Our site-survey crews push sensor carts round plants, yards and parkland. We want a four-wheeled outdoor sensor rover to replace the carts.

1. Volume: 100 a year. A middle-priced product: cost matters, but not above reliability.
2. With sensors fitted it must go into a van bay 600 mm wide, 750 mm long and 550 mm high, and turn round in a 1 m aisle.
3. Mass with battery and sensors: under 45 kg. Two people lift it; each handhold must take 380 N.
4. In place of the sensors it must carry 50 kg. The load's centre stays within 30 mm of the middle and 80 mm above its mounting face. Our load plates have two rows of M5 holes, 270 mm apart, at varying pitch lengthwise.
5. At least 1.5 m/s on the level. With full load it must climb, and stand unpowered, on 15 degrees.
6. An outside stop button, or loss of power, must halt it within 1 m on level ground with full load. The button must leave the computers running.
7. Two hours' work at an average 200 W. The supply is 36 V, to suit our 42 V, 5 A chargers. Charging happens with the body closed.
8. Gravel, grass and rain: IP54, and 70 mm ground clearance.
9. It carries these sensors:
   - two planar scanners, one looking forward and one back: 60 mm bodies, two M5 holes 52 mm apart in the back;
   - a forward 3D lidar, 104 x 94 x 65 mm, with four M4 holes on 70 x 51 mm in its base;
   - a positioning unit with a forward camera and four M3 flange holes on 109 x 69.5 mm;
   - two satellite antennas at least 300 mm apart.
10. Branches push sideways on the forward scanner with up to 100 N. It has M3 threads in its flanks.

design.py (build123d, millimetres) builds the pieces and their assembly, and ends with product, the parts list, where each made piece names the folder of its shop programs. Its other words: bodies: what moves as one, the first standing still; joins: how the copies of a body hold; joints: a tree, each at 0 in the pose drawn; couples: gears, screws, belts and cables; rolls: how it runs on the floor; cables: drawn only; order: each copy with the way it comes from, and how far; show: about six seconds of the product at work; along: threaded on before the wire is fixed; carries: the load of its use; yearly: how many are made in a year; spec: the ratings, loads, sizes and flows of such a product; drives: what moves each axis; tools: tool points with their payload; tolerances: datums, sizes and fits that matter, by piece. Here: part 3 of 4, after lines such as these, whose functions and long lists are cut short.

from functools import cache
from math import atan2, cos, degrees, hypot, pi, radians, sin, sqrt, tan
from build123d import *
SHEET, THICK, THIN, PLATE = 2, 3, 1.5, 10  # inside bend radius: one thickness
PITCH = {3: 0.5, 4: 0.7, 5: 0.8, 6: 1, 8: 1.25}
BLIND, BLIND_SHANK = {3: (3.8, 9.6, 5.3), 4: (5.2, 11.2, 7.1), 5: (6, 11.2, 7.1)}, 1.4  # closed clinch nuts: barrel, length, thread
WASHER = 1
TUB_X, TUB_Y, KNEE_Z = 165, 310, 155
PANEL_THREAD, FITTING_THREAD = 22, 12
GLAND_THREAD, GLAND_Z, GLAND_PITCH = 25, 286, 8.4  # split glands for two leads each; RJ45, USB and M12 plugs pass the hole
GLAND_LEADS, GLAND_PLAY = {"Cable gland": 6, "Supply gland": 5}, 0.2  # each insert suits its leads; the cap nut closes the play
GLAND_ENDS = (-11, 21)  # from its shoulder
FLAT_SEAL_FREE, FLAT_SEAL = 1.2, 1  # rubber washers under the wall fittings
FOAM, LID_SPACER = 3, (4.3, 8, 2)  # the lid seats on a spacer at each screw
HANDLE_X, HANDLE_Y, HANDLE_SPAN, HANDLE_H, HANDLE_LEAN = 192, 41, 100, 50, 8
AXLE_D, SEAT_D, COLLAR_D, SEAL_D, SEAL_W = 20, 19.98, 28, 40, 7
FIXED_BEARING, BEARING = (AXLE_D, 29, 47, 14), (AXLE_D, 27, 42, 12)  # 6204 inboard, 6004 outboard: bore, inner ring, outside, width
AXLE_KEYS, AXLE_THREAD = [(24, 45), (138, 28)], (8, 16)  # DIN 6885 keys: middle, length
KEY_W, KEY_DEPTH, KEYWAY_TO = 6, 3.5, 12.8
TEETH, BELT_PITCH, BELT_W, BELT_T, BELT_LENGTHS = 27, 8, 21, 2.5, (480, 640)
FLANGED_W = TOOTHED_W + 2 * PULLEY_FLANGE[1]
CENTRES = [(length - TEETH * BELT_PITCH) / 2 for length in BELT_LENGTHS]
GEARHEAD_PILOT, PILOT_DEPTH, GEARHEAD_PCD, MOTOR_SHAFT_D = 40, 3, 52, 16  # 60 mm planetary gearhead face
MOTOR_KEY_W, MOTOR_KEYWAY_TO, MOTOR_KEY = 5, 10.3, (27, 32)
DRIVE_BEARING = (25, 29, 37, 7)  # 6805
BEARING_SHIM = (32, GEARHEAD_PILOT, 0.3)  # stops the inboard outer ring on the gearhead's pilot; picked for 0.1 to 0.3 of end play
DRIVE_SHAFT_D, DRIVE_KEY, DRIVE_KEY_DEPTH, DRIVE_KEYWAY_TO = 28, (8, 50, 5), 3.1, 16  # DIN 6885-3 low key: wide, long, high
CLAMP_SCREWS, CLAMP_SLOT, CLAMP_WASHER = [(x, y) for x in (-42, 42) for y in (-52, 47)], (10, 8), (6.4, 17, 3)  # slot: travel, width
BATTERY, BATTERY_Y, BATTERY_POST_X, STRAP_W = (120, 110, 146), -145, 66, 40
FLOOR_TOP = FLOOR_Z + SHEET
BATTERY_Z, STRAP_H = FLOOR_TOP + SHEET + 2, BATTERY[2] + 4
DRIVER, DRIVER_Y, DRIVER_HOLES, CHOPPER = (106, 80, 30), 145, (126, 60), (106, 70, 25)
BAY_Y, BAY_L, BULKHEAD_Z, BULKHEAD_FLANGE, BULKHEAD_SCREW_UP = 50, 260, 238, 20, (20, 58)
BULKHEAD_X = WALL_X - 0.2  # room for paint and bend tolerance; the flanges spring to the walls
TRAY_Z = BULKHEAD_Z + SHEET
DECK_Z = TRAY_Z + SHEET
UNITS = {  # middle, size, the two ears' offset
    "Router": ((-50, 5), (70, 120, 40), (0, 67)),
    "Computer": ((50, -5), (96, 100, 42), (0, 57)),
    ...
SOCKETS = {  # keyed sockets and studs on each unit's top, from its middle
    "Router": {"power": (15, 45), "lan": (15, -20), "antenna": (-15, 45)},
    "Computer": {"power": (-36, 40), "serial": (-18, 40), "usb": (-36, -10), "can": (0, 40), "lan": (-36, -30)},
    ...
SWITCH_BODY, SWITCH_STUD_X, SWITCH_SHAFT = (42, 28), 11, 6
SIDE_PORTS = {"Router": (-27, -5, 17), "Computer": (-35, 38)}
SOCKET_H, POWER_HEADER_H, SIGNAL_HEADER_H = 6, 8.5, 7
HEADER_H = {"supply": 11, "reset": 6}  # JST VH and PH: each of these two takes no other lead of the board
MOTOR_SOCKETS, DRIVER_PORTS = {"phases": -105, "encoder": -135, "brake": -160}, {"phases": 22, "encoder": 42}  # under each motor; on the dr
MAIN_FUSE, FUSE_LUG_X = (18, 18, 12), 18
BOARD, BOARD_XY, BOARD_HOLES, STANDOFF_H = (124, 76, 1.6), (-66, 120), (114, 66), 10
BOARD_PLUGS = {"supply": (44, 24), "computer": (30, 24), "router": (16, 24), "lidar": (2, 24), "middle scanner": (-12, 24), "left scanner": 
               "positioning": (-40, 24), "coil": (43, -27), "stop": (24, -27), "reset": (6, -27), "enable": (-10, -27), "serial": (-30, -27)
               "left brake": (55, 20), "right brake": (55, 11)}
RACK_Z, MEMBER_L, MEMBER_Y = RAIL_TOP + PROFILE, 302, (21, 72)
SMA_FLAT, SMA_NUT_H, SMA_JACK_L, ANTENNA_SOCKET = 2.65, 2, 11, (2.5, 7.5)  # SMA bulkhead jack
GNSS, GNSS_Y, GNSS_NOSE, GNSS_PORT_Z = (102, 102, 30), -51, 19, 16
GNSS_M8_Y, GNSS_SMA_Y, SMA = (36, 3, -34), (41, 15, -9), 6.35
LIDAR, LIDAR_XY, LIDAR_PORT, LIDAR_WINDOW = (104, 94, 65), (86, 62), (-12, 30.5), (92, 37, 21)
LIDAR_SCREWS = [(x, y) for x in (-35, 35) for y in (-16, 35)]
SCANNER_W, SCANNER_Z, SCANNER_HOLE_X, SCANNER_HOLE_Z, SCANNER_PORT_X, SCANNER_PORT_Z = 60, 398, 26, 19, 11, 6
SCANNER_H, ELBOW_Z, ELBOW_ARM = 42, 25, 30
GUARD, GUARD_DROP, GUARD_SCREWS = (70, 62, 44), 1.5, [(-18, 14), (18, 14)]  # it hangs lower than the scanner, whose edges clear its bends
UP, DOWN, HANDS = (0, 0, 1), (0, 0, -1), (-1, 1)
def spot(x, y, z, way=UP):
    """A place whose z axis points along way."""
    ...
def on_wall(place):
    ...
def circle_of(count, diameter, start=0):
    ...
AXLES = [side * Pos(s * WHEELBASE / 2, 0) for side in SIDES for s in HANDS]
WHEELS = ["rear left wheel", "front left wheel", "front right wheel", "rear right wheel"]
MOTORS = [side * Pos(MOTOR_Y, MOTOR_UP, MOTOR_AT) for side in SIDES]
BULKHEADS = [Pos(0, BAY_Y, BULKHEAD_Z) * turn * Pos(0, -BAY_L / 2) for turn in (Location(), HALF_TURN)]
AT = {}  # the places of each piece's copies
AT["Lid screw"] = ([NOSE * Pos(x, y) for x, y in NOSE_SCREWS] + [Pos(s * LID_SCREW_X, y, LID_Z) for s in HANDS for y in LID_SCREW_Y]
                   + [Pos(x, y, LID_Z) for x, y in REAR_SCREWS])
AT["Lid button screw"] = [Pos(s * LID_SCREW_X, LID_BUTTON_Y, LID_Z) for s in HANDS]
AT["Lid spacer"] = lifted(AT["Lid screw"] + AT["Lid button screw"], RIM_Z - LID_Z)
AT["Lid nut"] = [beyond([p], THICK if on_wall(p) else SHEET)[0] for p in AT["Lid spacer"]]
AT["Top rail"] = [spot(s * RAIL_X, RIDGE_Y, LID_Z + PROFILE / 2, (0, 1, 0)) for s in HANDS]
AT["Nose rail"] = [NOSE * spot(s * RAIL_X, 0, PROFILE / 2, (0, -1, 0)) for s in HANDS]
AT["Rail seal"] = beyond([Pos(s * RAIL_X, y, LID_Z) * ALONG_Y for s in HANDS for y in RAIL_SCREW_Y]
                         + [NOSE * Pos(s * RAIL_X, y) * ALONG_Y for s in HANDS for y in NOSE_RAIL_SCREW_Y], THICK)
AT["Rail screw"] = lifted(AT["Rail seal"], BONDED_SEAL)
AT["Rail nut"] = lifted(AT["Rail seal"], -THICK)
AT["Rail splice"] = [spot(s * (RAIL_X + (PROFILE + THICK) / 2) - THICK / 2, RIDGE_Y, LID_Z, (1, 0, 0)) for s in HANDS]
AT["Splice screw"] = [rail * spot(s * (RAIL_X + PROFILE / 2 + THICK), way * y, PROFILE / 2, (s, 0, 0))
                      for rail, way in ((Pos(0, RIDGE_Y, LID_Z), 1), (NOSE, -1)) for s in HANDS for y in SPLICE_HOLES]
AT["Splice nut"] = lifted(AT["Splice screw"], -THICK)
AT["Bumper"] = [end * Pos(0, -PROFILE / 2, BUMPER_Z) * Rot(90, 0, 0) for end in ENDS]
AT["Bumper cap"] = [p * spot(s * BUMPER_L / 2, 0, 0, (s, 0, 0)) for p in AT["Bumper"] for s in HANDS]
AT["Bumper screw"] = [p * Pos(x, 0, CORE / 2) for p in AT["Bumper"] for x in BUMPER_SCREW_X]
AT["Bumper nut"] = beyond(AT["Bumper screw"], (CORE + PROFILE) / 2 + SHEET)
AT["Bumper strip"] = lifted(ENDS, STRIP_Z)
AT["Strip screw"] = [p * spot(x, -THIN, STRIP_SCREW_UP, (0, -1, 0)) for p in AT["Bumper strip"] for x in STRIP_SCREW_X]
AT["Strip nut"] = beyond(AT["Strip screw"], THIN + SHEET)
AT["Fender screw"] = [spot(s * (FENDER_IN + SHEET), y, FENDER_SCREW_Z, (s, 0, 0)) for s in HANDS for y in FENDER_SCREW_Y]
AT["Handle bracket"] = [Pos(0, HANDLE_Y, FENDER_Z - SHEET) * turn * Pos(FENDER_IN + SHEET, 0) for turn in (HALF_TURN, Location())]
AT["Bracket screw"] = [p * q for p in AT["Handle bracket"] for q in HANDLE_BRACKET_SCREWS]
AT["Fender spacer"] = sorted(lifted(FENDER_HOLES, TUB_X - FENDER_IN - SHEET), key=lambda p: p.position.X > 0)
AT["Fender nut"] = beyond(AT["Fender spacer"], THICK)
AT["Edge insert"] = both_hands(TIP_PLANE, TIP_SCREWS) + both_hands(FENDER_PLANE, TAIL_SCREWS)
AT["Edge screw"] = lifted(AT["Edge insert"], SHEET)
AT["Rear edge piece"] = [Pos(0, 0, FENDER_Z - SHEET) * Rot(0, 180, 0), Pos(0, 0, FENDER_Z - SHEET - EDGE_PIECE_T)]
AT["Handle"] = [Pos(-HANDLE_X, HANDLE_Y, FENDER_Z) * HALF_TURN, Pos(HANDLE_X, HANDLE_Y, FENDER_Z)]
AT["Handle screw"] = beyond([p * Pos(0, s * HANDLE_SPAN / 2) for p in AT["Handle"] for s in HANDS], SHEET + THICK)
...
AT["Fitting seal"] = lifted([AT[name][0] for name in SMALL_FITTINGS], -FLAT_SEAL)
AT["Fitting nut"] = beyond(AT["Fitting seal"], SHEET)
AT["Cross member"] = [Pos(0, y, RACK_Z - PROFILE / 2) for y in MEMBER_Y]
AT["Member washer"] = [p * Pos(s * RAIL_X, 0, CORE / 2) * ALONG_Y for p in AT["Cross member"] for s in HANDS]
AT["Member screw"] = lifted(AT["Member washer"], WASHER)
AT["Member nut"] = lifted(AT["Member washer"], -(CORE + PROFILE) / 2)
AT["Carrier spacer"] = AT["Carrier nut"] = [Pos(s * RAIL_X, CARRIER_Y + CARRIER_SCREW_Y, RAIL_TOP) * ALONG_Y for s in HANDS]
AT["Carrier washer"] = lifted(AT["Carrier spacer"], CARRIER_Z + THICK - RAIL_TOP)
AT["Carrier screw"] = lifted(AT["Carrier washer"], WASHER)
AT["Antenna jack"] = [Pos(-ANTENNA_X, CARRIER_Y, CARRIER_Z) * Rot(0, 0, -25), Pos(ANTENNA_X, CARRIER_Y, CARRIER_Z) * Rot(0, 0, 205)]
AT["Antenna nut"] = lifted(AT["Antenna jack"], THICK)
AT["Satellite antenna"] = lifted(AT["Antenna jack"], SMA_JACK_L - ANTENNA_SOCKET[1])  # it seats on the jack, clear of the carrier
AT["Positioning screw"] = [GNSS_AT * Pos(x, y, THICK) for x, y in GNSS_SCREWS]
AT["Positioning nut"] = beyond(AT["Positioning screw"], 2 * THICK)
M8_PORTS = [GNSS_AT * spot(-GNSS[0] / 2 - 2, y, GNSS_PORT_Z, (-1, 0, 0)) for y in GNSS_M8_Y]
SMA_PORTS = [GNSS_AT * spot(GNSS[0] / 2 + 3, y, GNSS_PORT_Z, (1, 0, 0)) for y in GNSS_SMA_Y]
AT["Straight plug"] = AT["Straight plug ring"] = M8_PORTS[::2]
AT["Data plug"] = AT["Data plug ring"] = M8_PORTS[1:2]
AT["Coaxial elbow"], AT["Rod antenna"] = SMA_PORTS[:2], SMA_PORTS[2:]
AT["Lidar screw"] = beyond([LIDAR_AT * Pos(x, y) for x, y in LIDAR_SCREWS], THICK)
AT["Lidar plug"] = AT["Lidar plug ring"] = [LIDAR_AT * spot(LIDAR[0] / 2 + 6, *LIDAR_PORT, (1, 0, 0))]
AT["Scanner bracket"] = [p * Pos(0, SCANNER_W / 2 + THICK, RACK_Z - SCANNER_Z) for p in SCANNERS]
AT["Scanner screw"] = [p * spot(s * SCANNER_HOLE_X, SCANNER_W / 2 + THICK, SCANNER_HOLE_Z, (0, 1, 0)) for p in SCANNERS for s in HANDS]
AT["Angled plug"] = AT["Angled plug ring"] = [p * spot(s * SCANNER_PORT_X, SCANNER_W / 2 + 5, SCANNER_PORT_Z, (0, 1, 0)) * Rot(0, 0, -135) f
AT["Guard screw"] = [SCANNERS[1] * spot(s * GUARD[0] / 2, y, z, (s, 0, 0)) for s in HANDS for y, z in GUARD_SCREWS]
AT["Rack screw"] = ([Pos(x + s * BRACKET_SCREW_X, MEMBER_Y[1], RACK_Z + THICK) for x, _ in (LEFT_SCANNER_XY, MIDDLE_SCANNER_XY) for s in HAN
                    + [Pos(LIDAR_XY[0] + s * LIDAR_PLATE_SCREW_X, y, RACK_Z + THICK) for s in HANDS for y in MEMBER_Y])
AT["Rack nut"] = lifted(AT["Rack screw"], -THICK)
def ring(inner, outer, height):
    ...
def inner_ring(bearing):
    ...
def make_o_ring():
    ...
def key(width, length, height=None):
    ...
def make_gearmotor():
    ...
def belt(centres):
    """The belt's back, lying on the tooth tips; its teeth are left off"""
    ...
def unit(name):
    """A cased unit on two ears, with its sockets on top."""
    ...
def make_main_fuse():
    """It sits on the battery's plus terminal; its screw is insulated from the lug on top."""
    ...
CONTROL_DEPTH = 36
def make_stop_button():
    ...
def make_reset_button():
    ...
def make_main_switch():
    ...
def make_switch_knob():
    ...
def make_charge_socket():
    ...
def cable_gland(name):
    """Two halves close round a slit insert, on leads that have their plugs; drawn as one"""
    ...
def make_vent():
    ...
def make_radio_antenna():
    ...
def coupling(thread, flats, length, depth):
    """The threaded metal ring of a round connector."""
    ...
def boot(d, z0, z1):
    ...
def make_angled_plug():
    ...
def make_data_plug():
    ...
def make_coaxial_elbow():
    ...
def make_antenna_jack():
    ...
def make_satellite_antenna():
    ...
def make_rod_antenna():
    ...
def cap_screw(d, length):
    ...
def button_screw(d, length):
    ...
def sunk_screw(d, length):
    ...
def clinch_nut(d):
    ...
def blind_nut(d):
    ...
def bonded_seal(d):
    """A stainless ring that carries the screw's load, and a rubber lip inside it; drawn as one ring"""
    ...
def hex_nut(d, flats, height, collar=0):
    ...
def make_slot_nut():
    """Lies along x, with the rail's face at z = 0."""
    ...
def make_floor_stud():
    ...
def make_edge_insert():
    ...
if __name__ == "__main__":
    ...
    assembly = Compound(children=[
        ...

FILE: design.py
        *[p * make_main_fuse() for p in AT["Main fuse"]],  # Main fuse
        *[p * make_stop_button() for p in AT["Stop button"]],  # Stop button
        *[p * make_reset_button() for p in AT["Reset button"]],  # Reset button
        *[p * make_main_switch() for p in AT["Main switch"]],  # Main switch
        *[p * make_switch_knob() for p in AT["Switch knob"]],  # Switch knob
        *[p * make_charge_socket() for p in AT["Charge socket"]],  # Charge socket
        *[p * make_radio_antenna() for p in AT["Radio antenna"]],  # Radio antenna
        *[p * make_vent() for p in AT["Vent"]],  # Vent
        *[p * cable_gland("Cable gland") for p in AT["Cable gland"]],  # Cable gland
        *[p * cable_gland("Supply gland") for p in AT["Supply gland"]],  # Supply gland
        *[p * make_satellite_antenna() for p in AT["Satellite antenna"]],  # Satellite antenna
        *[p * make_antenna_jack() for p in AT["Antenna jack"]],  # Antenna jack
        *[p * make_rod_antenna() for p in AT["Rod antenna"]],  # Rod antenna
        *[p * make_coaxial_elbow() for p in AT["Coaxial elbow"]],  # Coaxial elbow
        *[p * make_angled_plug() for p in AT["Angled plug"]],  # Angled plug
        *[p * make_floor_stud() for p in AT["Floor stud"]],  # Floor stud
        *[p * unit("Router") for p in AT["Router"]],  # Router
        *[p * unit("Computer") for p in AT["Computer"]],  # Computer
        *[p * unit("Converter") for p in AT["Converter"]],  # Converter
        *[p * unit("Contactor") for p in AT["Contactor"]],  # Contactor
        *[p * unit("Branch fuse") for p in AT["Branch fuse"]],  # Branch fuse
        *[p * unit("Precharge unit") for p in AT["Precharge unit"]],  # Precharge unit
        *[p * unit("Charge fuse") for p in AT["Charge fuse"]],  # Charge fuse
        *[p * unit("Inertial sensor") for p in AT["Inertial sensor"]],  # Inertial sensor
        *[p * make_gearmotor() for p in AT["Gearmotor with encoder"]],  # Gearmotor with encoder
        *[p * inner_ring(BEARING) for p in AT["Bearing inner ring"]],  # Bearing inner ring
        *[p * inner_ring(FIXED_BEARING) for p in AT["Fixed bearing inner ring"]],  # Fixed bearing inner ring
        *[p * inner_ring(DRIVE_BEARING) for p in AT["Drive bearing inner ring"]],  # Drive bearing inner ring
        *[p * make_o_ring() for p in AT["Housing O ring"]],  # Housing O ring
        *[p * belt(CENTRES[0]) for p in AT["Short belt"]],  # Short belt
        *[p * belt(CENTRES[1]) for p in AT["Long belt"]],  # Long belt
        *[p * key(KEY_W, AXLE_KEYS[0][1]) for p in AT["Pulley key"]],  # Pulley key
        *[p * key(KEY_W, AXLE_KEYS[1][1]) for p in AT["Hub key"]],  # Hub key
        *[p * key(MOTOR_KEY_W, MOTOR_KEY[1]) for p in AT["Motor key"]],  # Motor key
        *[p * key(*DRIVE_KEY) for p in AT["Drive key"]],  # Drive key
        *[p * coupling(8, 10, 13, 5) for p in AT["Straight plug ring"]],  # Straight plug ring
        *[p * boot(9.5, 13, 40) for p in AT["Straight plug"]],  # Straight plug
        *[p * coupling(8, 11, 10, 5) for p in AT["Data plug ring"]],  # Data plug ring
        *[p * make_data_plug() for p in AT["Data plug"]],  # Data plug
        *[p * coupling(12, 14, 16, 8) for p in AT["Lidar plug ring"]],  # Lidar plug ring
        *[p * boot(13, 16, 48) for p in AT["Lidar plug"]],  # Lidar plug
        *[p * coupling(12, 14, 12, 8) for p in AT["Angled plug ring"]],  # Angled plug ring
        *[p * ring(9, 28, 3) for p in AT["Axle washer"]],  # Axle washer
        *[p * ring(*CLAMP_WASHER) for p in AT["Clamp washer"]],  # Clamp washer
        *[p * ring(*BEARING_SHIM) for p in AT["Bearing shim"]],  # Bearing shim
        *[p * make_edge_insert() for p in AT["Edge insert"]],  # Edge insert
        *[p * ring(3, 4.2, STANDOFF_H) for p in AT["Board standoff"]],  # Board standoff
        *[p * ring(*LID_SPACER) for p in AT["Lid spacer"]],  # Lid spacer
        *[p * ring(5.3, 10, WASHER) for p in AT["Carrier washer"]],  # Carrier washer
        *[p * ring(5.3, 9, WASHER) for p in AT["Member washer"]],  # Member washer
        *[p * ring(PANEL_THREAD, 27, FLAT_SEAL_FREE) for p in AT["Panel seal"]],  # Panel seal
        *[p * ring(GLAND_THREAD, 30, FLAT_SEAL_FREE) for p in AT["Gland seal"]],  # Gland seal
        *[p * ring(FITTING_THREAD, 15, FLAT_SEAL_FREE) for p in AT["Fitting seal"]],  # Fitting seal
        *[p * hex_nut(5, 8, 4.7, 1.5) for p in AT["Floor nut"]],  # Floor nut
        *[p * hex_nut(PANEL_THREAD, 27, 5) for p in AT["Panel nut"]],  # Panel nut
        *[p * hex_nut(GLAND_THREAD, 32, 6) for p in AT["Gland nut"]],  # Gland nut
        *[p * hex_nut(FITTING_THREAD, 17, 4) for p in AT["Fitting nut"]],  # Fitting nut
        *[p * hex_nut(SMA, 8, SMA_NUT_H) for p in AT["Antenna nut"]],  # Antenna nut
        *[p * make_slot_nut() for p in AT["Rail nut"]],  # Rail nut
        *[p * make_slot_nut() for p in AT["Splice nut"]],  # Splice nut
        *[p * make_slot_nut() for p in AT["Member nut"]],  # Member nut
        *[p * make_slot_nut() for p in AT["Carrier nut"]],  # Carrier nut
        *[p * make_slot_nut() for p in AT["Rack nut"]],  # Rack nut
        *[p * clinch_nut(4) for p in AT["Bulkhead nut"]],  # Bulkhead nut
        *[p * clinch_nut(4) for p in AT["Tray nut"]],  # Tray nut
        *[p * clinch_nut(4) for p in AT["Unit nut"]],  # Unit nut
        *[p * clinch_nut(3) for p in AT["Positioning nut"]],  # Positioning nut
        *[p * blind_nut(4) for p in AT["Lid nut"]],  # Lid nut
        *[p * blind_nut(5) for p in AT["Bumper nut"]],  # Bumper nut
        *[p * blind_nut(3) for p in AT["Strip nut"]],  # Strip nut
        *[p * blind_nut(5) for p in AT["Fender nut"]],  # Fender nut
        *[p * bonded_seal(5) for p in AT["Housing screw seal"]],  # Housing screw seal
        *[p * bonded_seal(4) for p in AT["Bulkhead seal"]],  # Bulkhead seal
        *[p * bonded_seal(5) for p in AT["Rail seal"]],  # Rail seal
        *[p * bonded_seal(5) for p in AT["Floor seal"]],  # Floor seal
        *[p * sunk_screw(4, 12) for p in AT["Lid screw"]],  # Lid screw
        *[p * button_screw(4, 12) for p in AT["Lid button screw"]],  # Lid button screw
        *[p * button_screw(5, 10) for p in AT["Rail screw"]],  # Rail screw
        *[p * cap_screw(5, 8) for p in AT["Splice screw"]],  # Splice screw
        *[p * cap_screw(5, 20) for p in AT["Bumper screw"]],  # Bumper screw
        *[p * button_screw(3, 6) for p in AT["Strip screw"]],  # Strip screw
        *[p * cap_screw(5, 16) for p in AT["Fender screw"]],  # Fender screw
        *[p * sunk_screw(3, 8) for p in AT["Edge screw"]],  # Edge screw
        *[p * button_screw(6, 16) for p in AT["Handle screw"]],  # Handle screw
        *[p * cap_screw(5, 20) for p in AT["Housing screw"]],  # Housing screw
        *[p * button_screw(8, 16) for p in AT["Axle screw, thread lock"]],  # Axle screw, thread lock
        *[p * button_screw(8, 12) for p in AT["Wheel screw, thread lock"]],  # Wheel screw, thread lock
        *[p * cap_screw(5, 12) for p in AT["Gearhead screw"]],  # Gearhead screw
        *[p * cap_screw(5, 16) for p in AT["Mount screw"]],  # Mount screw
        *[p * cap_screw(6, 20) for p in AT["Clamp screw, thread lock"]],  # Clamp screw, thread lock
        *[p * button_screw(5, 16) for p in AT["Block screw"]],  # Block screw
        *[p * cap_screw(4, 25) for p in AT["Jack screw"]],  # Jack screw
        *[p * cap_screw(6, 20) for p in AT["Fuse screw"]],  # Fuse screw
        *[p * button_screw(4, 10) for p in AT["Bulkhead screw"]],  # Bulkhead screw
        *[p * button_screw(4, 6) for p in AT["Tray screw"]],  # Tray screw
        *[p * button_screw(4, 10) for p in AT["Unit screw"]],  # Unit screw
        *[p * button_screw(3, 6) for p in AT["Board screw"]],  # Board screw
        *[p * cap_screw(5, 20) for p in AT["Member screw"]],  # Member screw
        *[p * button_screw(5, 12) for p in AT["Carrier screw"]],  # Carrier screw
        *[p * cap_screw(3, 8) for p in AT["Positioning screw"]],  # Positioning screw
        *[p * button_screw(4, 10) for p in AT["Lidar screw"]],  # Lidar screw
        *[p * button_screw(5, 10) for p in AT["Scanner screw"]],  # Scanner screw
        *[p * button_screw(3, 8) for p in AT["Guard screw"]],  # Guard screw
        *[p * button_screw(5, 8) for p in AT["Rack screw"]],  # Rack screw
        *[p * button_screw(5, 10) for p in AT["Strap screw"]],  # Strap screw
        *[p * button_screw(5, 16) for p in AT["Floor screw, thread lock"]],  # Floor screw, thread lock
        *[p * cap_screw(5, 18) for p in AT["Bracket screw"]],  # Bracket screw
    ])

# ---------------------------------------------------------------- pieces
SHEET_ALLOY, BAR_ALLOY, PROFILE_ALLOY = "aluminium 5052-H32", "aluminium 6061-T6", "aluminium 6063-T6"
BLACK, RED, ANODISED, BRIGHT, PLASTIC = "#1d1d1e paint", "#e2383a paint", "black anodised", "aluminium", "black plastic"
MADE = [
    (SHEET_ALLOY, BLACK, ["Hull", "Left wall", "Right wall", "Lid", "Lidar plate", "Scanner bracket", "Scanner guard", "Bumper strip"]),
    (SHEET_ALLOY, RED, ["Left fender", "Right fender"]),
    (SHEET_ALLOY, BRIGHT, ["Bulkhead", "Electronics tray", "Battery tray", "Battery strap", "Antenna carrier"]),
    (SHEET_ALLOY, ANODISED, ["Rail splice"]),
    (PROFILE_ALLOY, ANODISED, ["Top rail", "Nose rail", "Bumper"]),
    (PROFILE_ALLOY, BRIGHT, ["Cross member"]),
    (BAR_ALLOY, BRIGHT, ["Side plate", "Bearing housing", "Motor mount", "Bearing plate", "Jack block", "Pulley spacer", "Carrier spacer", "Fender spacer"]),
    ("alloy steel 42CrMo4", "zinc steel", ["Axle", "Drive shaft"]),
    ("steel C45", "zinc steel", ["Hub"]),
    ("stainless steel 303", "stainless steel", ["Inner spacer", "Bearing collar"]),
    ("PA12", PLASTIC, ["Left edge piece", "Right edge piece", "Rear edge piece"]),
    ("foam", "black rubber", ["Lid gasket", "Battery pad"]),  # closed-cell EPDM
    ("FR4", "green plastic", ["Power board"]),
    (SHEET_ALLOY, BLACK, ["Handle bracket"]),
]
SCREWS = {  # medium thread lock where the name says so, low-strength on the rest
    "Lid screw": "ISO10642 M4x12", "Lid button screw": "ISO7380 M4x12", "Rail screw": "ISO7380 M5x10", "Splice screw": "ISO4762 M5x8",
    "Bumper screw": "ISO4762 M5x20", "Strip screw": "ISO7380 M3x6", "Fender screw": "ISO4762 M5x16", "Edge screw": "ISO10642 M3x8",
    "Handle screw": "ISO7380 M6x16", "Housing screw": "ISO4762 M5x20", "Axle screw, thread lock": "ISO7380 M8x16",
    "Wheel screw, thread lock": "ISO7380 M8x12", "Gearhead screw": "ISO4762 M5x12", "Mount screw": "ISO4762 M5x16",
    "Block screw": "ISO7380 M5x16", "Jack screw": "ISO4762 M4x25", "Fuse screw": "ISO4762 M6x20",
    "Bulkhead screw": "ISO7380 M4x10", "Tray screw": "ISO7380 M4x6", "Unit screw": "ISO7380 M4x10",
    "Board screw": "ISO7380 M3x6", "Member screw": "ISO4762 M5x20", "Carrier screw": "ISO7380 M5x12", "Positioning screw": "ISO4762 M3x8",
    "Lidar screw": "ISO7380 M4x10", "Scanner screw": "ISO7380 M5x10", "Guard screw": "ISO7380 M3x8", "Rack screw": "ISO7380 M5x8",
    "Strap screw": "ISO7380 M5x10", "Floor screw, thread lock": "ISO7380 M5x16", "Bracket screw": "ISO4762 M5x18",
}
BONDED_SEALS = {"Housing screw seal": 5, "Bulkhead seal": 4, "Rail seal": 5, "Floor seal": 5}
BLIND_NUTS = {"Lid nut": 4, "Bumper nut": 5, "Strip nut": 3, "Fender nut": 5}
CLINCH_NUTS = {"Bulkhead nut": 4, "Tray nut": 4, "Unit nut": 4, "Positioning nut": 3}
SLOT_NUTS = ["Rail nut", "Splice nut", "Member nut", "Carrier nut", "Rack nut"]


def thread(male, d, pitch, z0, z1, places=(Location(),)):
    return [{"male": male, "d": d, "pitch": pitch, "from": list((p * Pos(0, 0, z0)).position), "to": list((p * Pos(0, 0, z1)).position)} for p in places]


def bought(name, material, finish, grams, threads=None, **more):
    return {"bought": name, "material": material, "finish": finish, "grams": grams, **({"threads": threads} if threads else {}), **more}


STEEL, STAINLESS, BRASS, NYLON = "steel C45", "stainless steel 304", "brass C360", "PA6-GF30"
WHEEL = "pneumatic wheel 4.10/3.50-6 with turf tyre, inner tube and split rim"
GEARMOTOR = "brushless servo motor 36 V 480 W 3300 rpm with Hall sensors, 500-line encoder, spring-applied brake 0.8 N m (coil 12 V, 0.5 A) and planetary gearbox 30:1"
AXLE_PULLEY = f"timing pulley {TEETH}-8M-{BELT_W}, hard anodised, with taper bush 1108 x {AXLE_D}"
MOTOR_PULLEY = f"flanged timing pulley {TEETH}-8M-{BELT_W}, hard anodised, with taper bush 1108 x {DRIVE_SHAFT_D}"
POSITIONING, BOX_LIDAR = "satellite positioning unit with camera, 12 V 10 W", "3D lidar 120 x 25 degrees, 12 V 12 W"
SCANNER_NAMES = ["planar lidar 270 degrees, 12 V 4 W", "planar lidar 276 degrees, 12 V 5 W"]
SCANNER_THREADS = (thread(False, 5, 0.8, 0, -8, [spot(s * SCANNER_HOLE_X, SCANNER_W / 2, SCANNER_HOLE_Z, (0, 1, 0)) for s in HANDS])
                   + thread(True, 12, 1, 5, 13, [spot(s * SCANNER_PORT_X, SCANNER_W / 2, SCANNER_PORT_Z, (0, 1, 0)) for s in HANDS]))
PANEL_BARREL, FITTING_BARREL = thread(True, PANEL_THREAD, 1, 0, -12), thread(True, FITTING_THREAD, 1.5, 0, -8)
BOUGHT = {
    "Tyre": bought(WHEEL, "rubber NR", "black rubber", 950),
    "Inner tube": bought(WHEEL, "rubber NR", "black rubber", 200),
    "Rim": bought(WHEEL, SHEET_ALLOY, "dark grey paint", 550),
    "Gearmotor with encoder": bought(GEARMOTOR, BAR_ALLOY, "dark grey paint", 2700, thread(False, 5, 0.8, 0, -10, [Pos(*p) for p in circle_of(4, GEARHEAD_PCD, 45)])),
    "Gearmotor shaft": bought(GEARMOTOR, STEEL, "steel", 120),
    **{name: bought(f"carbon-cord polyurethane toothed belt 8MGT-{length}-{BELT_W}, 8 mm pitch", "TPU", "black rubber", length / 10)
       for name, length in zip(("Short belt", "Long belt"), BELT_LENGTHS)},
    "Axle pulley": bought(AXLE_PULLEY, BAR_ALLOY, ANODISED, 135),
    "Axle taper bush": bought(AXLE_PULLEY, STEEL, "blackened steel", 125),
    "Motor pulley": bought(MOTOR_PULLEY, BAR_ALLOY, ANODISED, 155),
    "Motor taper bush": bought(MOTOR_PULLEY, STEEL, "blackened steel", 75),
    **{f"{name} {which} ring": {"bought": f"BEARING {size}"}
       for name, size in (("Bearing", 6004), ("Fixed bearing", 6204), ("Drive bearing", 6805)) for which in ("outer", "inner")},
    "Shaft seal": bought("radial shaft seal with dust lip DIN 3760 AS 28 x 40 x 7", "rubber NBR", "black rubber", 9),
    "Housing O ring": {"bought": "ORING 76x2", "material": "rubber NBR"},
    "Circlip": bought("circlip DIN 472 47 x 1.75", "spring steel", "blackened steel", 7, flexible=True),
    "Pulley key": bought("parallel key DIN 6885 A 6 x 6 x 45", STEEL, "steel", 12),
    "Hub key": bought("parallel key DIN 6885 A 6 x 6 x 28, stainless", STAINLESS, "stainless steel", 8),
    "Motor key": bought("parallel key DIN 6885 A 5 x 5 x 32", STEEL, "steel", 6),
    "Drive key": bought("low parallel key DIN 6885-3 A 8 x 5 x 50", STEEL, "steel", 15),
    "Axle washer": bought("large washer ISO 7094 M8", STAINLESS, "stainless steel", 13),
    "Clamp washer": bought("thick washer DIN 7349 M6", STEEL, "zinc steel", 5),
    "Bearing shim": bought("shim washer 32 x 40 x 0.3", STAINLESS, "stainless steel", 1),
    "Clamp screw, thread lock": {"bought": "ISO4762 M6x20"},  # class 8.8, tightened to 9 N m
    "Mount dowel": {"bought": "ISO2338 4x12"},
    "Carrier washer": {"bought": "ISO7089 M5", "material": STAINLESS, "finish": "stainless steel"},
    "Member washer": bought("small washer ISO 7092 M5", STAINLESS, "stainless steel", 0.3),
    "Lid spacer": bought("spacer ring 4.3 x 8 x 2", BAR_ALLOY, BRIGHT, 0.2),
    "Handle": bought("angled bow handle, 100 mm centres, M6", NYLON, PLASTIC, 45, thread(False, 6, 1, 0, 13, [Pos(0, s * HANDLE_SPAN / 2) for s in HANDS])),
    "Bumper cap": bought("end cap for 20 x 20 profile", NYLON, PLASTIC, 2),
    "Edge insert": {"bought": "INSERT M3x6"},
    "Floor stud": {"bought": "STUD M5x15"},
    "Battery post": bought("hexagon spacer M5 x 150, tapped at both ends", BAR_ALLOY, BRIGHT, 33, thread(False, 5, 0.8, 0, 14) + thread(False, 5, 0.8, STRAP_H, STRAP_H - 14)),
    "Floor nut": {"bought": "ISO7040 M5"},
    "Board standoff": {"bought": "STANDOFF M3x10"},
    "Bulkhead grommet": bought("clip-on edge grommet for 2 mm sheet", "rubber EPDM", "black rubber", 6, flexible=True),
    "Battery": bought("lithium-ion battery 36 V 14 Ah with protection board and thermistor", "ABS V0", "#27477a plastic", 3200, thread(False, 6, 1, 0, -10, [BATTERY_PLUS])),
    "Motor driver": bought("two-channel brushless motor driver 60 V 2 x 30 A with CAN", BAR_ALLOY, ANODISED, 400),
    "Router": bought("wireless router with 8-port network switch, 12 V 7 W", SHEET_ALLOY, "grey paint", 280),
    "Computer": bought("single-board computer in a finned case, 12 V 20 W", BAR_ALLOY, ANODISED, 450),
    "Converter": bought("DC converter 36 V to 12 V 100 W with input fuse", BAR_ALLOY, BRIGHT, 180),
    "Contactor": bought("contactor 48 V 100 A with mirror contact, coil 12 V 3 W", NYLON, PLASTIC, 150),
    "Precharge unit": bought("precharge unit 60 V: solid-state relay and resistor 22 ohm, control 12 V", BAR_ALLOY, ANODISED, 40),
    "Brake chopper": bought("brake chopper 44 V with braking resistor 2 ohm and thermal switch", BAR_ALLOY, BRIGHT, 380),
    "Main fuse": bought("battery terminal fuse 58 V 40 A", NYLON, PLASTIC, 20),
    "Branch fuse": bought("blade fuse 58 V 5 A in its holder", NYLON, PLASTIC, 12),
    "Charge fuse": bought("blade fuse 58 V 7.5 A in its holder", NYLON, PLASTIC, 12),
    "Inertial sensor": bought("inertial sensor, USB 5 V 0.3 W", BAR_ALLOY, "orange paint", 20),
    "Stop button": bought("latching emergency stop button 22 mm, two NC contacts, IP65", NYLON, "red plastic", 50, PANEL_BARREL),
    "Reset button": bought("push button 22 mm, IP65", STAINLESS, "stainless steel", 35, PANEL_BARREL),
    "Main switch": bought("battery main switch 48 V 100 A, IP65", NYLON, PLASTIC, 80, PANEL_BARREL),
    "Switch knob": bought("push-on knob for a 6 mm square shaft", NYLON, PLASTIC, 9),
    "Charge socket": bought("capped charge socket 42 V 5 A, IP65", NYLON, PLASTIC, 30, PANEL_BARREL),
    "Radio antenna": bought("puck antenna 2.4 and 5 GHz", "ASA", PLASTIC, 20, FITTING_BARREL),
    "Vent": bought("membrane vent M12", NYLON, PLASTIC, 3, FITTING_BARREL),
    **{name: bought(f"split cable gland M25 x 1.5 with slit insert for two leads of {d} mm, IP54", NYLON, PLASTIC, 16, thread(True, GLAND_THREAD, 1.5, 0, GLAND_ENDS[0]))
       for name, d in GLAND_LEADS.items()},
    "Panel seal": bought("flat sealing washer 22 x 27 x 1.2", "rubber NBR", "black rubber", 0.3),
    "Gland seal": bought("flat sealing washer 25 x 30 x 1.2", "rubber NBR", "black rubber", 0.3),
    "Fitting seal": bought("flat sealing washer 12 x 15 x 1.2", "rubber NBR", "black rubber", 0.1),
    "Panel nut": bought("panel nut M22 x 1", NYLON, PLASTIC, 2, thread(False, PANEL_THREAD, 1, 0, 5)),
    "Gland nut": bought("gland locknut M25 x 1.5", NYLON, PLASTIC, 3, thread(False, GLAND_THREAD, 1.5, 0, 6)),
    "Fitting nut": bought("locknut M12 x 1.5", NYLON, PLASTIC, 1, thread(False, FITTING_THREAD, 1.5, 0, 4)),
    "Positioning unit": bought(POSITIONING, BAR_ALLOY, BRIGHT, 400, thread(True, 8, 1, 2, 7, [spot(-GNSS[0] / 2, y, GNSS_PORT_Z, (-1, 0, 0)) for y in GNSS_M8_Y])
                               + thread(True, SMA, 0.7, 3, 8, [spot(GNSS[0] / 2, y, GNSS_PORT_Z, (1, 0, 0)) for y in GNSS_SMA_Y])),
    "Camera window": bought(POSITIONING, "PC", PLASTIC, 4),
    "Box lidar": bought(BOX_LIDAR, BAR_ALLOY, "#303034 paint", 1080, thread(False, 4, 0.7, 0, 9, [Pos(*p) for p in LIDAR_SCREWS])
                        + thread(True, 12, 1, 6, 14, [spot(LIDAR[0] / 2, *LIDAR_PORT, (1, 0, 0))])),
    "Lidar window": bought(BOX_LIDAR, "glass", "#2a8fae plastic", 13),
    "Left scanner": bought(SCANNER_NAMES[0], BAR_ALLOY, BLACK, 200, SCANNER_THREADS),
    "Left scanner window": bought(SCANNER_NAMES[0], "PC", PLASTIC, 50),
    "Middle scanner": bought(SCANNER_NAMES[1], BAR_ALLOY, "#3b404c paint", 170, SCANNER_THREADS
                             + thread(False, 3, 0.5, 2, -6, [spot(s * SCANNER_W / 2, y, z, (s, 0, 0)) for s in HANDS for y, z in GUARD_SCREWS])),
    "Middle scanner window": bought(SCANNER_NAMES[1], "PC", PLASTIC, 50),
    "Angled plug": bought("angled cable plug M12", "TPU", PLASTIC, 8),
    "Angled plug ring": bought("angled cable plug M12", BRASS, "chrome", 7, thread(False, 12, 1, 0, 8)),
    "Straight plug": bought("straight cable plug M8", "TPU", PLASTIC, 3),
    "Straight plug ring": bought("straight cable plug M8", BRASS, "chrome", 5, thread(False, 8, 1, 0, 5)),
    "Lidar plug": bought("straight cable plug M12", "TPU", PLASTIC, 6),
    "Lidar plug ring": bought("straight cable plug M12", BRASS, "chrome", 11, thread(False, 12, 1, 0, 8)),
    "Data plug": bought("angled cable plug M8", "TPU", PLASTIC, 2),
    "Data plug ring": bought("angled cable plug M8", BRASS, "chrome", 6, thread(False, 8, 1, 0, 5)),
    "Coaxial elbow": bought("angled SMA plug", BRASS, "brass", 6, thread(False, SMA, 0.7, 0, 5)),
    "Antenna jack": bought("angled SMA bulkhead jack", BRASS, "brass", 8, thread(True, SMA, 0.7, 0, SMA_JACK_L)),
    "Antenna nut": bought("SMA bulkhead nut 1/4-36", BRASS, "brass", 0.4, thread(False, SMA, 0.7, 0, SMA_NUT_H)),
    "Satellite antenna": bought("helical satellite antenna, SMA", "ASA", PLASTIC, 25, thread(False, SMA, 0.7, *ANTENNA_SOCKET)),

    "Rod antenna": bought("hinged rod antenna 2.4 GHz, SMA", "ASA", PLASTIC, 15, thread(False, SMA, 0.7, 0, 5)),
    **{name: {"bought": size, "material": STAINLESS, "finish": "blackened steel" if name == "Lid screw" else "stainless steel"} for name, size in SCREWS.items()},
    **{name: bought(f"bonded sealing washer M{d}", "rubber EPDM", "stainless steel", 0.5) for name, d in BONDED_SEALS.items()},  # steel and rubber
    **{name: bought(f"closed-end self-clinching nut M{d}", STAINLESS, "stainless steel", 0.4 * d, thread(False, d, PITCH[d], -BLIND_SHANK, BLIND[d][2] - BLIND_SHANK))
       for name, d in BLIND_NUTS.items()},
    **{name: {"bought": f"CLINCH M{d}"} for name, d in CLINCH_NUTS.items()},
    **{name: bought("slot nut M5 for slot 6", STAINLESS, "stainless steel", 2, thread(False, 5, 0.8, -0.4, -5.3)) for name in SLOT_NUTS},
}


# ---------------------------------------------------------------- bodies and joins
def share(name, k=0, parts=1):
    """The names of the k-th of so many equal shares of a piece's copies."""
    count = len(AT.get(name, [0])) // parts
    return [f"{name}-{k * count + n + 1}" for n in range(count)]


def shares(names, k, parts):
    return [copy for name in names for copy in share(name, k, parts)]


def place_of(copy):
    name, _, number = copy.rpartition("-")
    return AT[name][int(number) - 1]


def axis_of(place):
    return Plane(place).z_dir


def lid_nut_host(copy):
    place = place_of(copy)
    return WALLS[place.position.X > 0] if on_wall(place) else "Hull-1"


def joined(name, hosts, how="press"):
    return [[copy, host, how] for k, host in enumerate(hosts) for copy in share(name, k, len(hosts))]


WALLS, DRIVES = ["Left wall-1", "Right wall-1"], ["left drive", "right drive"]
BELTS = ["Short belt-1", "Long belt-1", "Short belt-2", "Long belt-2"]
EDGE_PIECES = ["Left edge piece-1", "Right edge piece-1", *share("Rear edge piece")]
AXLE_ENDS = ["Axle washer", "Axle screw, thread lock"]
TURNING = ["Axle", "Bearing inner ring", "Fixed bearing inner ring", "Inner spacer", "Bearing collar", "Pulley spacer", "Pulley key", "Hub key",
           "Axle pulley", "Axle taper bush", "Hub", "Rim", "Inner tube", "Tyre", "Wheel screw, thread lock"]
DRIVING = ["Gearmotor shaft", "Motor key", "Drive shaft", "Drive key", "Drive bearing inner ring", "Motor pulley", "Motor taper bush"]
BODIES = {"frame": ["Hull-1"],
          **{wheel: shares(TURNING, k, 4) + shares(AXLE_ENDS, k, 8) + shares(AXLE_ENDS, k + 4, 8) for k, wheel in enumerate(WHEELS)},
          **{drive: shares(DRIVING, k, 2) for k, drive in enumerate(DRIVES)}}
JOINS = [
    *[[wall, "Hull-1", "weld"] for wall in WALLS],  # TIG all round from outside; the rim's reliefs are welded shut and dressed, but drawn open
    # Self-clinching nuts, studs and standoffs: the sheet flows into an undercut on the shank, which is drawn plain
    *[[nut, lid_nut_host(nut), "press"] for nut in share("Lid nut")],
    *joined("Bumper nut", ["Hull-1"]), *joined("Strip nut", ["Hull-1"]), *joined("Floor stud", ["Hull-1"]), *joined("Fender nut", WALLS),
    *joined("Bulkhead nut", share("Bulkhead")), *joined("Tray nut", share("Bulkhead")),
    *joined("Unit nut", ["Electronics tray-1"]), *joined("Board standoff", ["Electronics tray-1"]), *joined("Positioning nut", ["Antenna carrier-1"]),
    *joined("Edge insert", EDGE_PIECES),  # knurled, and melted in
    *joined("Bulkhead grommet", share("Bulkhead"), "clamp"), *joined("Bumper cap", share("Bumper")), *joined("Switch knob", ["Main switch-1"]),
    # Bearing seats, seals and dowels are drawn nominal
    *[join for name in ("Bearing outer ring", "Fixed bearing outer ring", "Shaft seal") for join in joined(name, share("Bearing housing"))],
    *[[f"Drive bearing outer ring-{2 * n}", f"Bearing plate-{n}", "press"] for n in (1, 2)],  # its lip stops the shaft outward; the other slides in the mount's H7 seat as far as the shim
    *joined("Mount dowel", share("Motor mount")),
    *joined("Circlip", share("Bearing housing"), "snap"), *joined("Bearing inner ring", share("Axle")), *joined("Fixed bearing inner ring", share("Axle")),
    *joined("Drive bearing inner ring", share("Drive shaft")),
    *joined("Motor taper bush", share("Drive shaft"), "clamp"), *joined("Axle taper bush", share("Axle"), "clamp"),
    ["Lid gasket-1", "Hull-1", "glue"],  # self-adhesive, on the walls' flanges too
    ["Battery pad-1", "Battery tray-1", "glue"], ["Battery pad-2", "Battery strap-1", "glue"],  # self-adhesive foam
]


# ---------------------------------------------------------------- order of assembly
def first(*copies):
    return {"put": list(copies)}


def put(copies, way, travel):
    return {"put": [copies] if isinstance(copies, str) else copies, "from": [round(v, 6) + 0 for v in way], "travel": travel}


def fit(name, travel, k=0, parts=1):
    """Steps that bring copies in along their own z axes; from behind, if travel is negative."""
    steps = {}
    for copy in share(name, k, parts):
        step = put([], axis_of(place_of(copy)) * (1 if travel > 0 else -1), abs(travel))
        steps.setdefault(tuple(step["from"]), step)["put"].append(copy)
    return list(steps.values())


def from_inside(copies, way, travel):
    """Down through the tub's open top, across under its rim, and home against way."""
    at = place_of(copies[0]).position
    across = [-35 * round(at.X / abs(at.X)) if abs(at.X) > 120 else 0, min(max(at.Y, -260), 165) - at.Y, 0]
    return {"put": copies, "path": [list(Vector(way) * travel), *([across] if any(across) else []), [0, 0, 280]]}


def fit_inside(name, travel):
    return [from_inside([copy], axis_of(place_of(copy)), travel) for copy in share(name)]


def group(name, steps, way, travel):
    return [{"group": name, "steps": steps}, put("@" + name, way, travel)]


def bearing(name, n):
    return [f"{name} outer ring-{n}", f"{name} inner ring-{n}"]


def clinched(sheet):
    """A loose sheet of the tub gets its nuts and studs before it is welded."""
    steps = {}
    for copy in (copy for copy, host, how in JOINS if host == sheet and how == "press"):
        step = put([], axis_of(place_of(copy)) * (-1 if copy.startswith("Floor stud") else 1), 20)
        steps.setdefault(tuple(step["from"]), step)["put"].append(copy)
    return [first(sheet), *steps.values()]


def axle_unit(k):
    out = axis_of(AXLES[k])
    return group(f"axle unit {k + 1}", [
        first(f"Bearing housing-{k + 1}"), put(bearing("Bearing", k + 1), -out, 70), put(f"Inner spacer-{k + 1}", -out, 60),
        put(bearing("Fixed bearing", k + 1), -out, 30), *fit("Circlip", -15, k, 4), *fit("Shaft seal", 20, k, 4), *fit("Axle", 130, k, 4),
        *fit("Housing O ring", -90, k, 4), *fit("Bearing collar", -70, k, 4), *fit("Pulley key", 50, k, 4), *fit("Hub key", 50, k, 4)], out, 150)


def drive_unit(k):
    """Built on the bench. Both bearings are pressed on by their inner rings while the loose drive shaft stands on an anvil;
    with its pulleys, belts and bearing plate it then slides onto the gearhead's shaft, into the mount's seat and over the dowels."""
    out, inward = axis_of(MOTORS[k]), -HANDS[k]
    pulleys = [step for n in (2 * k + 1, 2 * k + 2) for step in group(f"pulley and belt {n}", [
        first(f"Motor pulley-{n}", f"Motor taper bush-{n}"), {"put": [BELTS[n - 1]], "in_place": "threaded"}], out, 70)]
    return [{"group": f"drive unit {k + 1}", "steps": [
        first(f"Motor mount-{k + 1}"), *fit("Mount dowel", 15, k, 2), *fit("Bearing shim", -15, k, 2),
        *group(f"gearmotor {k + 1}", [first(f"Gearmotor with encoder-{k + 1}", f"Gearmotor shaft-{k + 1}"), *fit("Motor key", 40, k, 2)], -out, 60),
        *fit("Gearhead screw", 80, k, 2),
        *group(f"drive shaft {k + 1}", [
            first(f"Drive shaft-{k + 1}"), *fit("Drive key", 15, k, 2), put(bearing("Drive bearing", 2 * k + 1), -out, 20), *pulleys,
            *group(f"bearing plate {k + 1}", [first(f"Bearing plate-{k + 1}"), put(bearing("Drive bearing", 2 * k + 2), -out, 15)], out, 20)], out, 70),
        *fit("Mount screw", 25, k, 2), *fit("Side plate", 20, k, 2), *fit("Clamp washer", 30, k, 2), *fit("Clamp screw, thread lock", 30, k, 2),
        put(f"Jack block-{k + 1}", UP, 20), *fit("Block screw", 25, k, 2)]},
        {"put": [f"@drive unit {k + 1}"], "path": [[3 * inward, 0, 0], [0, 0, 67], [7 * inward, 0, 0], [0, 0, 15], [12 * inward, 0, 0], [0, -25, 0], [0, 0, 200]]}]


def axle_pulley_steps(k):
    """The plain pulley slides into its slack belt."""
    parts = [shares(["Axle pulley", "Axle taper bush"], k, 4), share("Pulley spacer", k, 4)]
    return [{"put": copies, "path": [list(axis_of(AXLES[k]) * -(n * FLANGED_W + 2)), [0, -20 * (AXLES[k].position.Y > 0), 10], [0, 0, 270]]}
            for n, copies in zip((2, 1), parts[::HANDS[k % 2]])]


def control_steps(n, name):
    way, seal, device, nut = axis_of(AT[name][0]), [f"Panel seal-{n}"], [f"{name}-1"], [f"Panel nut-{n}"]
    if name == "Main switch":
        return [from_inside(seal, way, 25), from_inside(device, way, 25), put(nut, -way, 30), put("Switch knob-1", -way, 20)]
    return [put(seal, way, 20), put(device, way, 50), from_inside(nut, -way, 45)]


def bulkhead_steps(k):
    """It is lowered askew between the rims and swung square about its right end, clear of the jack screws."""
    swing = {"at": [BULKHEAD_X - 2 * SHEET, BULKHEADS[k].position.Y + (2 * SHEET, SHEET)[k], BULKHEAD_Z], "axis": UP, "angle": 30}
    return [{"group": f"bulkhead {k + 1}", "steps": [first(f"Bulkhead-{k + 1}"), *fit("Bulkhead nut", 10, k, 2), *fit("Tray nut", 10, k, 2), *fit("Bulkhead grommet", 50, k, 2)]},
            {"put": [f"@bulkhead {k + 1}"], "turn": swing, "path": [[-22, -30 * k, 0], [0, 0, 140]]}]


def fender_unit(k):
    side = ("Left", "Right")[k]
    return group(f"{side.lower()} fender", [
        first(f"{side} fender-1"),
        *[step for n in (k, k + 2) for step in (*group(f"edge piece {n + 1}", [first(EDGE_PIECES[n]), *fit("Edge insert", 15, n, 4)], DOWN, 60), *fit("Edge screw", 20, n, 4))],
        *fit("Handle", 20, k, 2), *fit("Handle bracket", -40, k, 2), *fit("Handle screw", 50, k, 2)], (HANDS[k], 0, 0), 100)


def scanner_unit(k, guard):
    side = ("Left", "Middle")[k]
    return [{"group": f"scanner {k + 1}", "steps": [first(f"{side} scanner-1", f"{side} scanner window-1"), *guard]},
            {"put": [f"@scanner {k + 1}"], "path": [[0, -9 * HANDS[k], 0], [0, 0, 1.5], [0, -5 * HANDS[k], 0], [0, 0, 90]]}]


def plugged(name, n, travel=30):
    return put([f"{name}-{n}", f"{name} ring-{n}"], axis_of(AT[name][n - 1]), travel)


FORWARD, BACK, DOWN_NOSE = (0, -1, 0), (0, 1, 0), axis_of(AT["Nose rail"][0])
ORDER = [
    *clinched("Hull-1"), *[step for s, wall in zip(HANDS, WALLS) for step in group(wall[:-2].lower(), clinched(wall), (s, 0, 0), 40)],
    *fit("Motor driver", 280), *fit("Brake chopper", 320), *fit("Floor nut", 320), *drive_unit(0), *drive_unit(1),
    *[step for k in range(4) for step in axle_unit(k)], *fit("Housing screw seal", 90), *fit("Housing screw", 90),
    *[step for k in range(4) for step in axle_pulley_steps(k)], *fit("Axle washer", 20, 0, 2), *fit("Axle screw, thread lock", 25, 0, 2),
    *fit_inside("Jack screw", 30),  # it tensions the belts; the clamp screws are tightened after it
    *[step for n, name in enumerate(CONTROLS, 1) for step in control_steps(n, name)],
    *fit("Fitting seal", 20), *[step for name in SMALL_FITTINGS for step in fit(name, 50)], *fit_inside("Fitting nut", 15),
    *[step for k in (1, 0) for step in (*bulkhead_steps(k), *fit("Bulkhead seal", 10, k, 2), *fit("Bulkhead screw", 20, k, 2))],
    *fit("Gland seal", 20), *fit("Cable gland", 20), *fit("Supply gland", 20), *fit_inside("Gland nut", 15),
    *group("electronics", [first("Electronics tray-1"), *fit("Unit nut", 10), *fit("Board standoff", -15), put([f"{name}-1" for name in UNITS], UP, 30),
                           *fit("Unit screw", 60), put("Power board-1", UP, 60), *fit("Board screw", 60)], UP, 140), *fit("Tray screw", 130),
    put("Battery tray-1", UP, 280), put("Battery pad-1", UP, 280), *fit("Battery post", 280),
    *fit("Floor seal", 30), *fit("Floor screw, thread lock", 30), *fit("Battery", 280),
    *group("battery strap", [first("Battery strap-1"), put("Battery pad-2", DOWN, 20)], UP, 130), *fit("Strap screw", 130),
    *fit("Main fuse", 130), *fit("Fuse screw", 130),
    *fit("Bumper", 30), *fit("Bumper screw", 30), *fit("Bumper cap", 15),
    put("Bumper strip-1", FORWARD, 30), put("Bumper strip-2", BACK, 30), *fit("Strip screw", 30),
    *fit("Fender spacer", 20), *fender_unit(0), *fender_unit(1), *fit("Fender screw", 100), *fit("Bracket screw", 100),
    put("Lid gasket-1", UP, 80), *fit("Lid spacer", 60),
    *group("lid", [first("Lid-1"),
                   *[step for k in (0, 1) for step in group(f"rail {k + 1}", [
                       first(f"Top rail-{k + 1}"),
                       put([*share("Rail nut")[3 * k:3 * k + 3], *share("Splice nut", k, 4), *share("Member nut")[k::2], f"Carrier nut-{k + 1}"], BACK, 350),
                       put(f"Nose rail-{k + 1}", DOWN_NOSE, 20), put([*share("Rail nut", 3 + k, 5), *share("Splice nut", 2 + k, 4)], DOWN_NOSE, 150),
                       put(f"Rail splice-{k + 1}", (HANDS[k], 0, 0), 10), put(share("Splice screw", k, 4) + share("Splice screw", 2 + k, 4), (HANDS[k], 0, 0), 15)], UP, 40)],
                   *fit("Rail seal", 50), *fit("Rail screw", 50)], UP, 100), *fit("Lid screw", 60), *fit("Lid button screw", 60),
    *fit("Hub", 60), *fit("Axle washer", 30, 1, 2), *fit("Axle screw, thread lock", 40, 1, 2),
    *[put(shares(["Rim", "Inner tube", "Tyre"], k, 4), axis_of(AXLES[k]), 100) for k in range(4)], *fit("Wheel screw, thread lock", 70),
    *[step for k, y in enumerate(MEMBER_Y) for step in group(f"cross member {k + 1}", [
        first(f"Cross member-{k + 1}"), put([nut for nut in share("Rack nut") if place_of(nut).position.Y == y], (1, 0, 0), 300)], UP, 40)],
    *fit("Member washer", 20), *fit("Member screw", 40),
    *fit("Scanner bracket", 20), *fit("Rack screw", 50, 0, 2),
    *group("box lidar", [first("Box lidar-1", "Lidar window-1"), put("Lidar plate-1", DOWN, 10), *fit("Lidar screw", 15)], UP, 50), *fit("Rack screw", 80, 1, 2),
    *scanner_unit(0, []), *scanner_unit(1, [put("Scanner guard-1", DOWN, 50), *fit("Guard screw", 10)]), *fit("Scanner screw", 30),
    *fit("Carrier spacer", 30),
    *group("positioning set", [first("Antenna carrier-1"), *fit("Positioning nut", 10), put(["Positioning unit-1", "Camera window-1"], UP, 20),
                               *fit("Positioning screw", 40), *fit("Antenna jack", -15), *fit("Antenna nut", 20), *fit("Satellite antenna", 40),
                               *fit("Coaxial elbow", 10), *fit("Rod antenna", 10), plugged("Data plug", 1, 8)], UP, 120),
    *fit("Carrier washer", 100), *fit("Carrier screw", 100),
    *[plugged("Angled plug", n) for n in range(1, 5)], plugged("Straight plug", 1), plugged("Straight plug", 2), plugged("Lidar plug", 1),
]


# ---------------------------------------------------------------- cables
def lead(d, colour, *corners):
    """A cable along straight legs, with each corner rounded as widely as its legs allow."""
    points = [Vector(*c) for c in corners]
    legs = [b - a for a, b in zip(points, points[1:])]
    turns = [0, *(tan(radians(a.get_angle(b)) / 2) for a, b in zip(legs, legs[1:])), 0]
    through = [(points[0], legs[0])]
    for k in range(1, len(legs)):
        cut = turns[k] * min(legs[k - 1].length / (turns[k - 1] + turns[k]), legs[k].length / (turns[k] + turns[k + 1]), 6 * d) if turns[k] else 0
        for leg, way in ((legs[k - 1], -1), (legs[k], 1)):
            point = points[k] + leg.normalized() * cut * way
            if min((point - through[-1][0]).length, (point - points[-1]).length) > 0.5:
                through.append((point, leg))
    through.append((points[-1], legs[-1]))
    return {"d": d, "finish": f"{colour} plastic", "through": [["frame", [round(v, 2) for v in p], [round(v, 4) for v in way.normalized()]] for p, way in through]}


def rise(name, socket, z):
    """From a socket on a unit's top straight up to z."""
    if name == "Power board":
        u, v = BOARD_PLUGS[socket]
        x, y, top = BOARD_XY[0] + u, BOARD_XY[1] + v, TRAY_Z + STANDOFF_H + BOARD[2] + HEADER_H.get(socket, POWER_HEADER_H if v > 0 else SIGNAL_HEADER_H)
    else:
        high = {"Battery": BATTERY[2], "Motor driver": DRIVER[2]}.get(name) or UNITS[name][1][2]
        x, y, top = (AT[name][0] * Pos(*SOCKETS[name][socket], high + SOCKET_H)).position
    return [(x, y, top), (x, y, z)]


def fall(name, socket, z):
    return rise(name, socket, z)[::-1]


def along(place, *distances):
    return [tuple((place * Pos(0, 0, z)).position) for z in distances]


def to_control(name, lead_in=22):
    depth = CONTROL_DEPTH if name in CONTROLS else 8
    return along(AT[name][0], -depth - lead_in, -depth)


def through_gland(n, *distances):
    """Along the n-th hole of the glands, so far outside the wall."""
    return along(AT["Gland seal"][(n - 1) // 2] * Pos(HANDS[(n - 1) % 2] * GLAND_PITCH / 2, 0), *distances)


def to_side_port(name, n):
    (x, y), (across, _, high), _ = UNITS[name]
    s = 1 if name == "Computer" else -1
    return along(spot(x + s * (across / 2 + SOCKET_H), y + SIDE_PORTS[name][n], DECK_Z + high - 10, (s, 0, 0)), 9, 0)


def from_motor(k, use):
    x, y, z = (MOTORS[k] * Pos(0, -30 - SOCKET_H, MOTOR_SOCKETS[use])).position
    return [(x, y, z), (x, y, FLOOR_RUN_Z)]


def to_driver_port(k, use):
    return along(spot(-HANDS[k] * DRIVER_PORTS[use], DRIVER_Y - DRIVER[1] / 2 - SOCKET_H, FLOOR_RUN_Z, FORWARD), 12, 0)


def from_chopper(socket):
    return along(AT["Brake chopper"][0] * Pos(*SOCKETS["Brake chopper"][socket], CHOPPER[2] + SOCKET_H), 0, 20)


def from_elbow(n, length):
    return along(AT["Angled plug"][n - 1] * spot(0, 0, ELBOW_Z, (1, 0, 0)), ELBOW_ARM, ELBOW_ARM + length)


GREEN, TEAL, COPPER = "#55a844", "#1f7f95", "#c98f6b"
DROP_X, LOOM_X = 174, TUB_X + 44  # where cables pass the fender, and run under it
FLOOR_RUN_Z, BRAKE_RUN_X, REAR_RUN_Y = FLOOR_TOP + DRIVER[2] / 2, 77, 202  # under the motors, past the driver, and up behind the tray


def under_fender(y, n, inside=35):
    run = through_gland(n, LOOM_X - TUB_X, *(FLAT_SEAL + z for z in GLAND_ENDS[::-1]), -inside)
    x, gland_y, _ = run[0]
    return [(x * DROP_X / LOOM_X, y, 320), (x, (y + 2 * gland_y) / 3, 320), *run]


def to_driver(socket, z):
    x, y = rise("Motor driver", socket, 0)[0][:2]
    return [(x, REAR_RUN_Y, z), (x, REAR_RUN_Y, 190), *fall("Motor driver", socket, 145)]


def to_panel(name, z):
    return [(max(AT[name][0].position.X, -95), 192, z), *to_control(name)]


def to_switch(hand, z):
    stud = AT["Main switch"][0] * Pos(hand * SWITCH_STUD_X, 0, SWITCH_BODY[1] + SOCKET_H)
    return [(stud.position.X, 190, z), *along(stud, 22, 0)]


def to_antenna(k):
    s = HANDS[k]
    return [(s * 110, -104, 374), (s * 148, -103, 374), *along(AT["Antenna jack"][k] * spot(0, 0, -6, (1, 0, 0)), 18, 12)]


CABLES = [  # a lead with several cores is one cable; lugs, inner plugs and cable ties are left off
    # rack
    lead(6, "black", *along(M8_PORTS[2], 40, 54), (-135, -68, 393), (-186, -44, 389), (-199, -85, 366), (-DROP_X, -85, 357), *under_fender(-85, 1),
         (-122, 0, 315), *fall("Power board", "positioning", 315)),
    lead(6, TEAL, *along(M8_PORTS[0], 40, 72), (-DROP_X, -15, 374), *under_fender(-15, 2), *to_side_port("Router", 0)),
    lead(6, GREEN, *from_elbow(3, 10), (-88, 140, 433), (-140, 140, 431), (-176, 130, 417), (-190, 114, 389), (-DROP_X, 108, 358),
         *under_fender(108, 3), *to_side_port("Router", 1)),
    lead(6, GREEN, *from_elbow(1, 18.5), (-62, 64, 436), (-66, 130, 414), (-140, 130, 428), (-174, 124, 412), (-186, 120, 385), (-DROP_X, 116, 357),
         *under_fender(116, 4), *to_side_port("Router", 2)),
    lead(5, "black", *from_elbow(2, 22), (-66, 52, 446), (-63, 88, 441), (-67, 134, 428), (-140, 138, 417), (-163, 130, 403), (-DROP_X, 124, 376),
         *under_fender(124, 5, 55), (-103, 66, 305), *fall("Power board", "left scanner", 305)),
    lead(5, "black", *from_elbow(4, 13), (-56, 150, 430), (-88, 152, 432), (-150, 148, 412), (-178, 138, 384), (-DROP_X, 132, 360),
         *under_fender(132, 6, 70), *fall("Power board", "middle scanner", 295)),
    lead(6, "black", *along(M8_PORTS[1] * spot(0, 0, 14, (0, 1, 0)), 19, 38), (28, -88, 356), (51, -126, 357), (84, -174, 363), (122, -187, 371),
         (150, -181, 372), (DROP_X, -155, 367), *under_fender(-155, 7, 25), *to_side_port("Computer", 0)),
    lead(6, "black", *along(AT["Lidar plug"][0], 48, 82), (224, 92, 424), (197, 100, 393), (DROP_X, 112, 368), *under_fender(112, 8, 26), *to_side_port("Computer", 1)),
    lead(4, "black", *through_gland(8, FLAT_SEAL + GLAND_ENDS[0], -26), (136, 36, 298), (60, 50, 298), *fall("Power board", "lidar", 298)),  # supply tail of the lidar's moulded Y lead
    lead(2.5, COPPER, *along(SMA_PORTS[0] * spot(0, 0, 14.5, (0, -1, 0)), 11, 30), (40, -80, 366), (-35, -104, 370), *to_antenna(0)),
    lead(2.5, COPPER, *along(SMA_PORTS[1] * spot(0, 0, 14.5, (0, -1, 0)), 11, 25), (68, -102, 370), *to_antenna(1)),
    # 36 V
    lead(5, "red", *along(AT["Main fuse"][0] * Pos(FUSE_LUG_X, 0, MAIN_FUSE[2]), 0, 76), *to_switch(-1, 322)),
    lead(5, "red", *rise("Contactor", "in", 311), *to_switch(1, 305)),
    lead(5, "red", *rise("Contactor", "out", 310), *to_driver("plus", 296)),
    lead(5, "black", *rise("Battery", "minus", 324), *to_driver("minus", 324)),
    lead(5, "red", *rise("Contactor", "in", 312), *fall("Branch fuse", "in", 312)),
    lead(3, "red", *rise("Branch fuse", "out", 292), *fall("Converter", "plus", 292)),
    lead(3, "red", *rise("Branch fuse", "out", 284), *fall("Precharge unit", "in", 284)),
    lead(5, "red", *rise("Precharge unit", "out", 318), *fall("Contactor", "out", 318)),
    lead(3, "black", *rise("Converter", "minus", 291), *to_driver("return", 291)),
    lead(5, "black", *rise("Battery", "charge", 300), *fall("Charge fuse", "in", 300)),
    lead(5, "black", *rise("Charge fuse", "out", 326), *to_panel("Charge socket", 322)),
    *[lead(d, colour, *from_chopper(socket), *fall("Motor driver", socket, 160)) for socket, d, colour in (("plus", 5, "red"), ("minus", 5, "black"), ("heat", 3, "grey"))],
    *[lead(d, colour, *from_motor(k, use), *to_driver_port(k, use)) for k in (0, 1) for use, d, colour in (("phases", 8, "orange"), ("encoder", 5, "grey"))],
    # 12 V and signals
    *[lead(4, "black", *from_motor(k, "brake"), (-HANDS[k] * BRAKE_RUN_X, REAR_RUN_Y, FLOOR_RUN_Z), (-HANDS[k] * BRAKE_RUN_X, REAR_RUN_Y, 284),
           *fall("Power board", f"{side} brake", 284)) for k, side in enumerate(("left", "right"))],
    lead(5, "black", *rise("Converter", "out", 292), *fall("Power board", "supply", 292)),
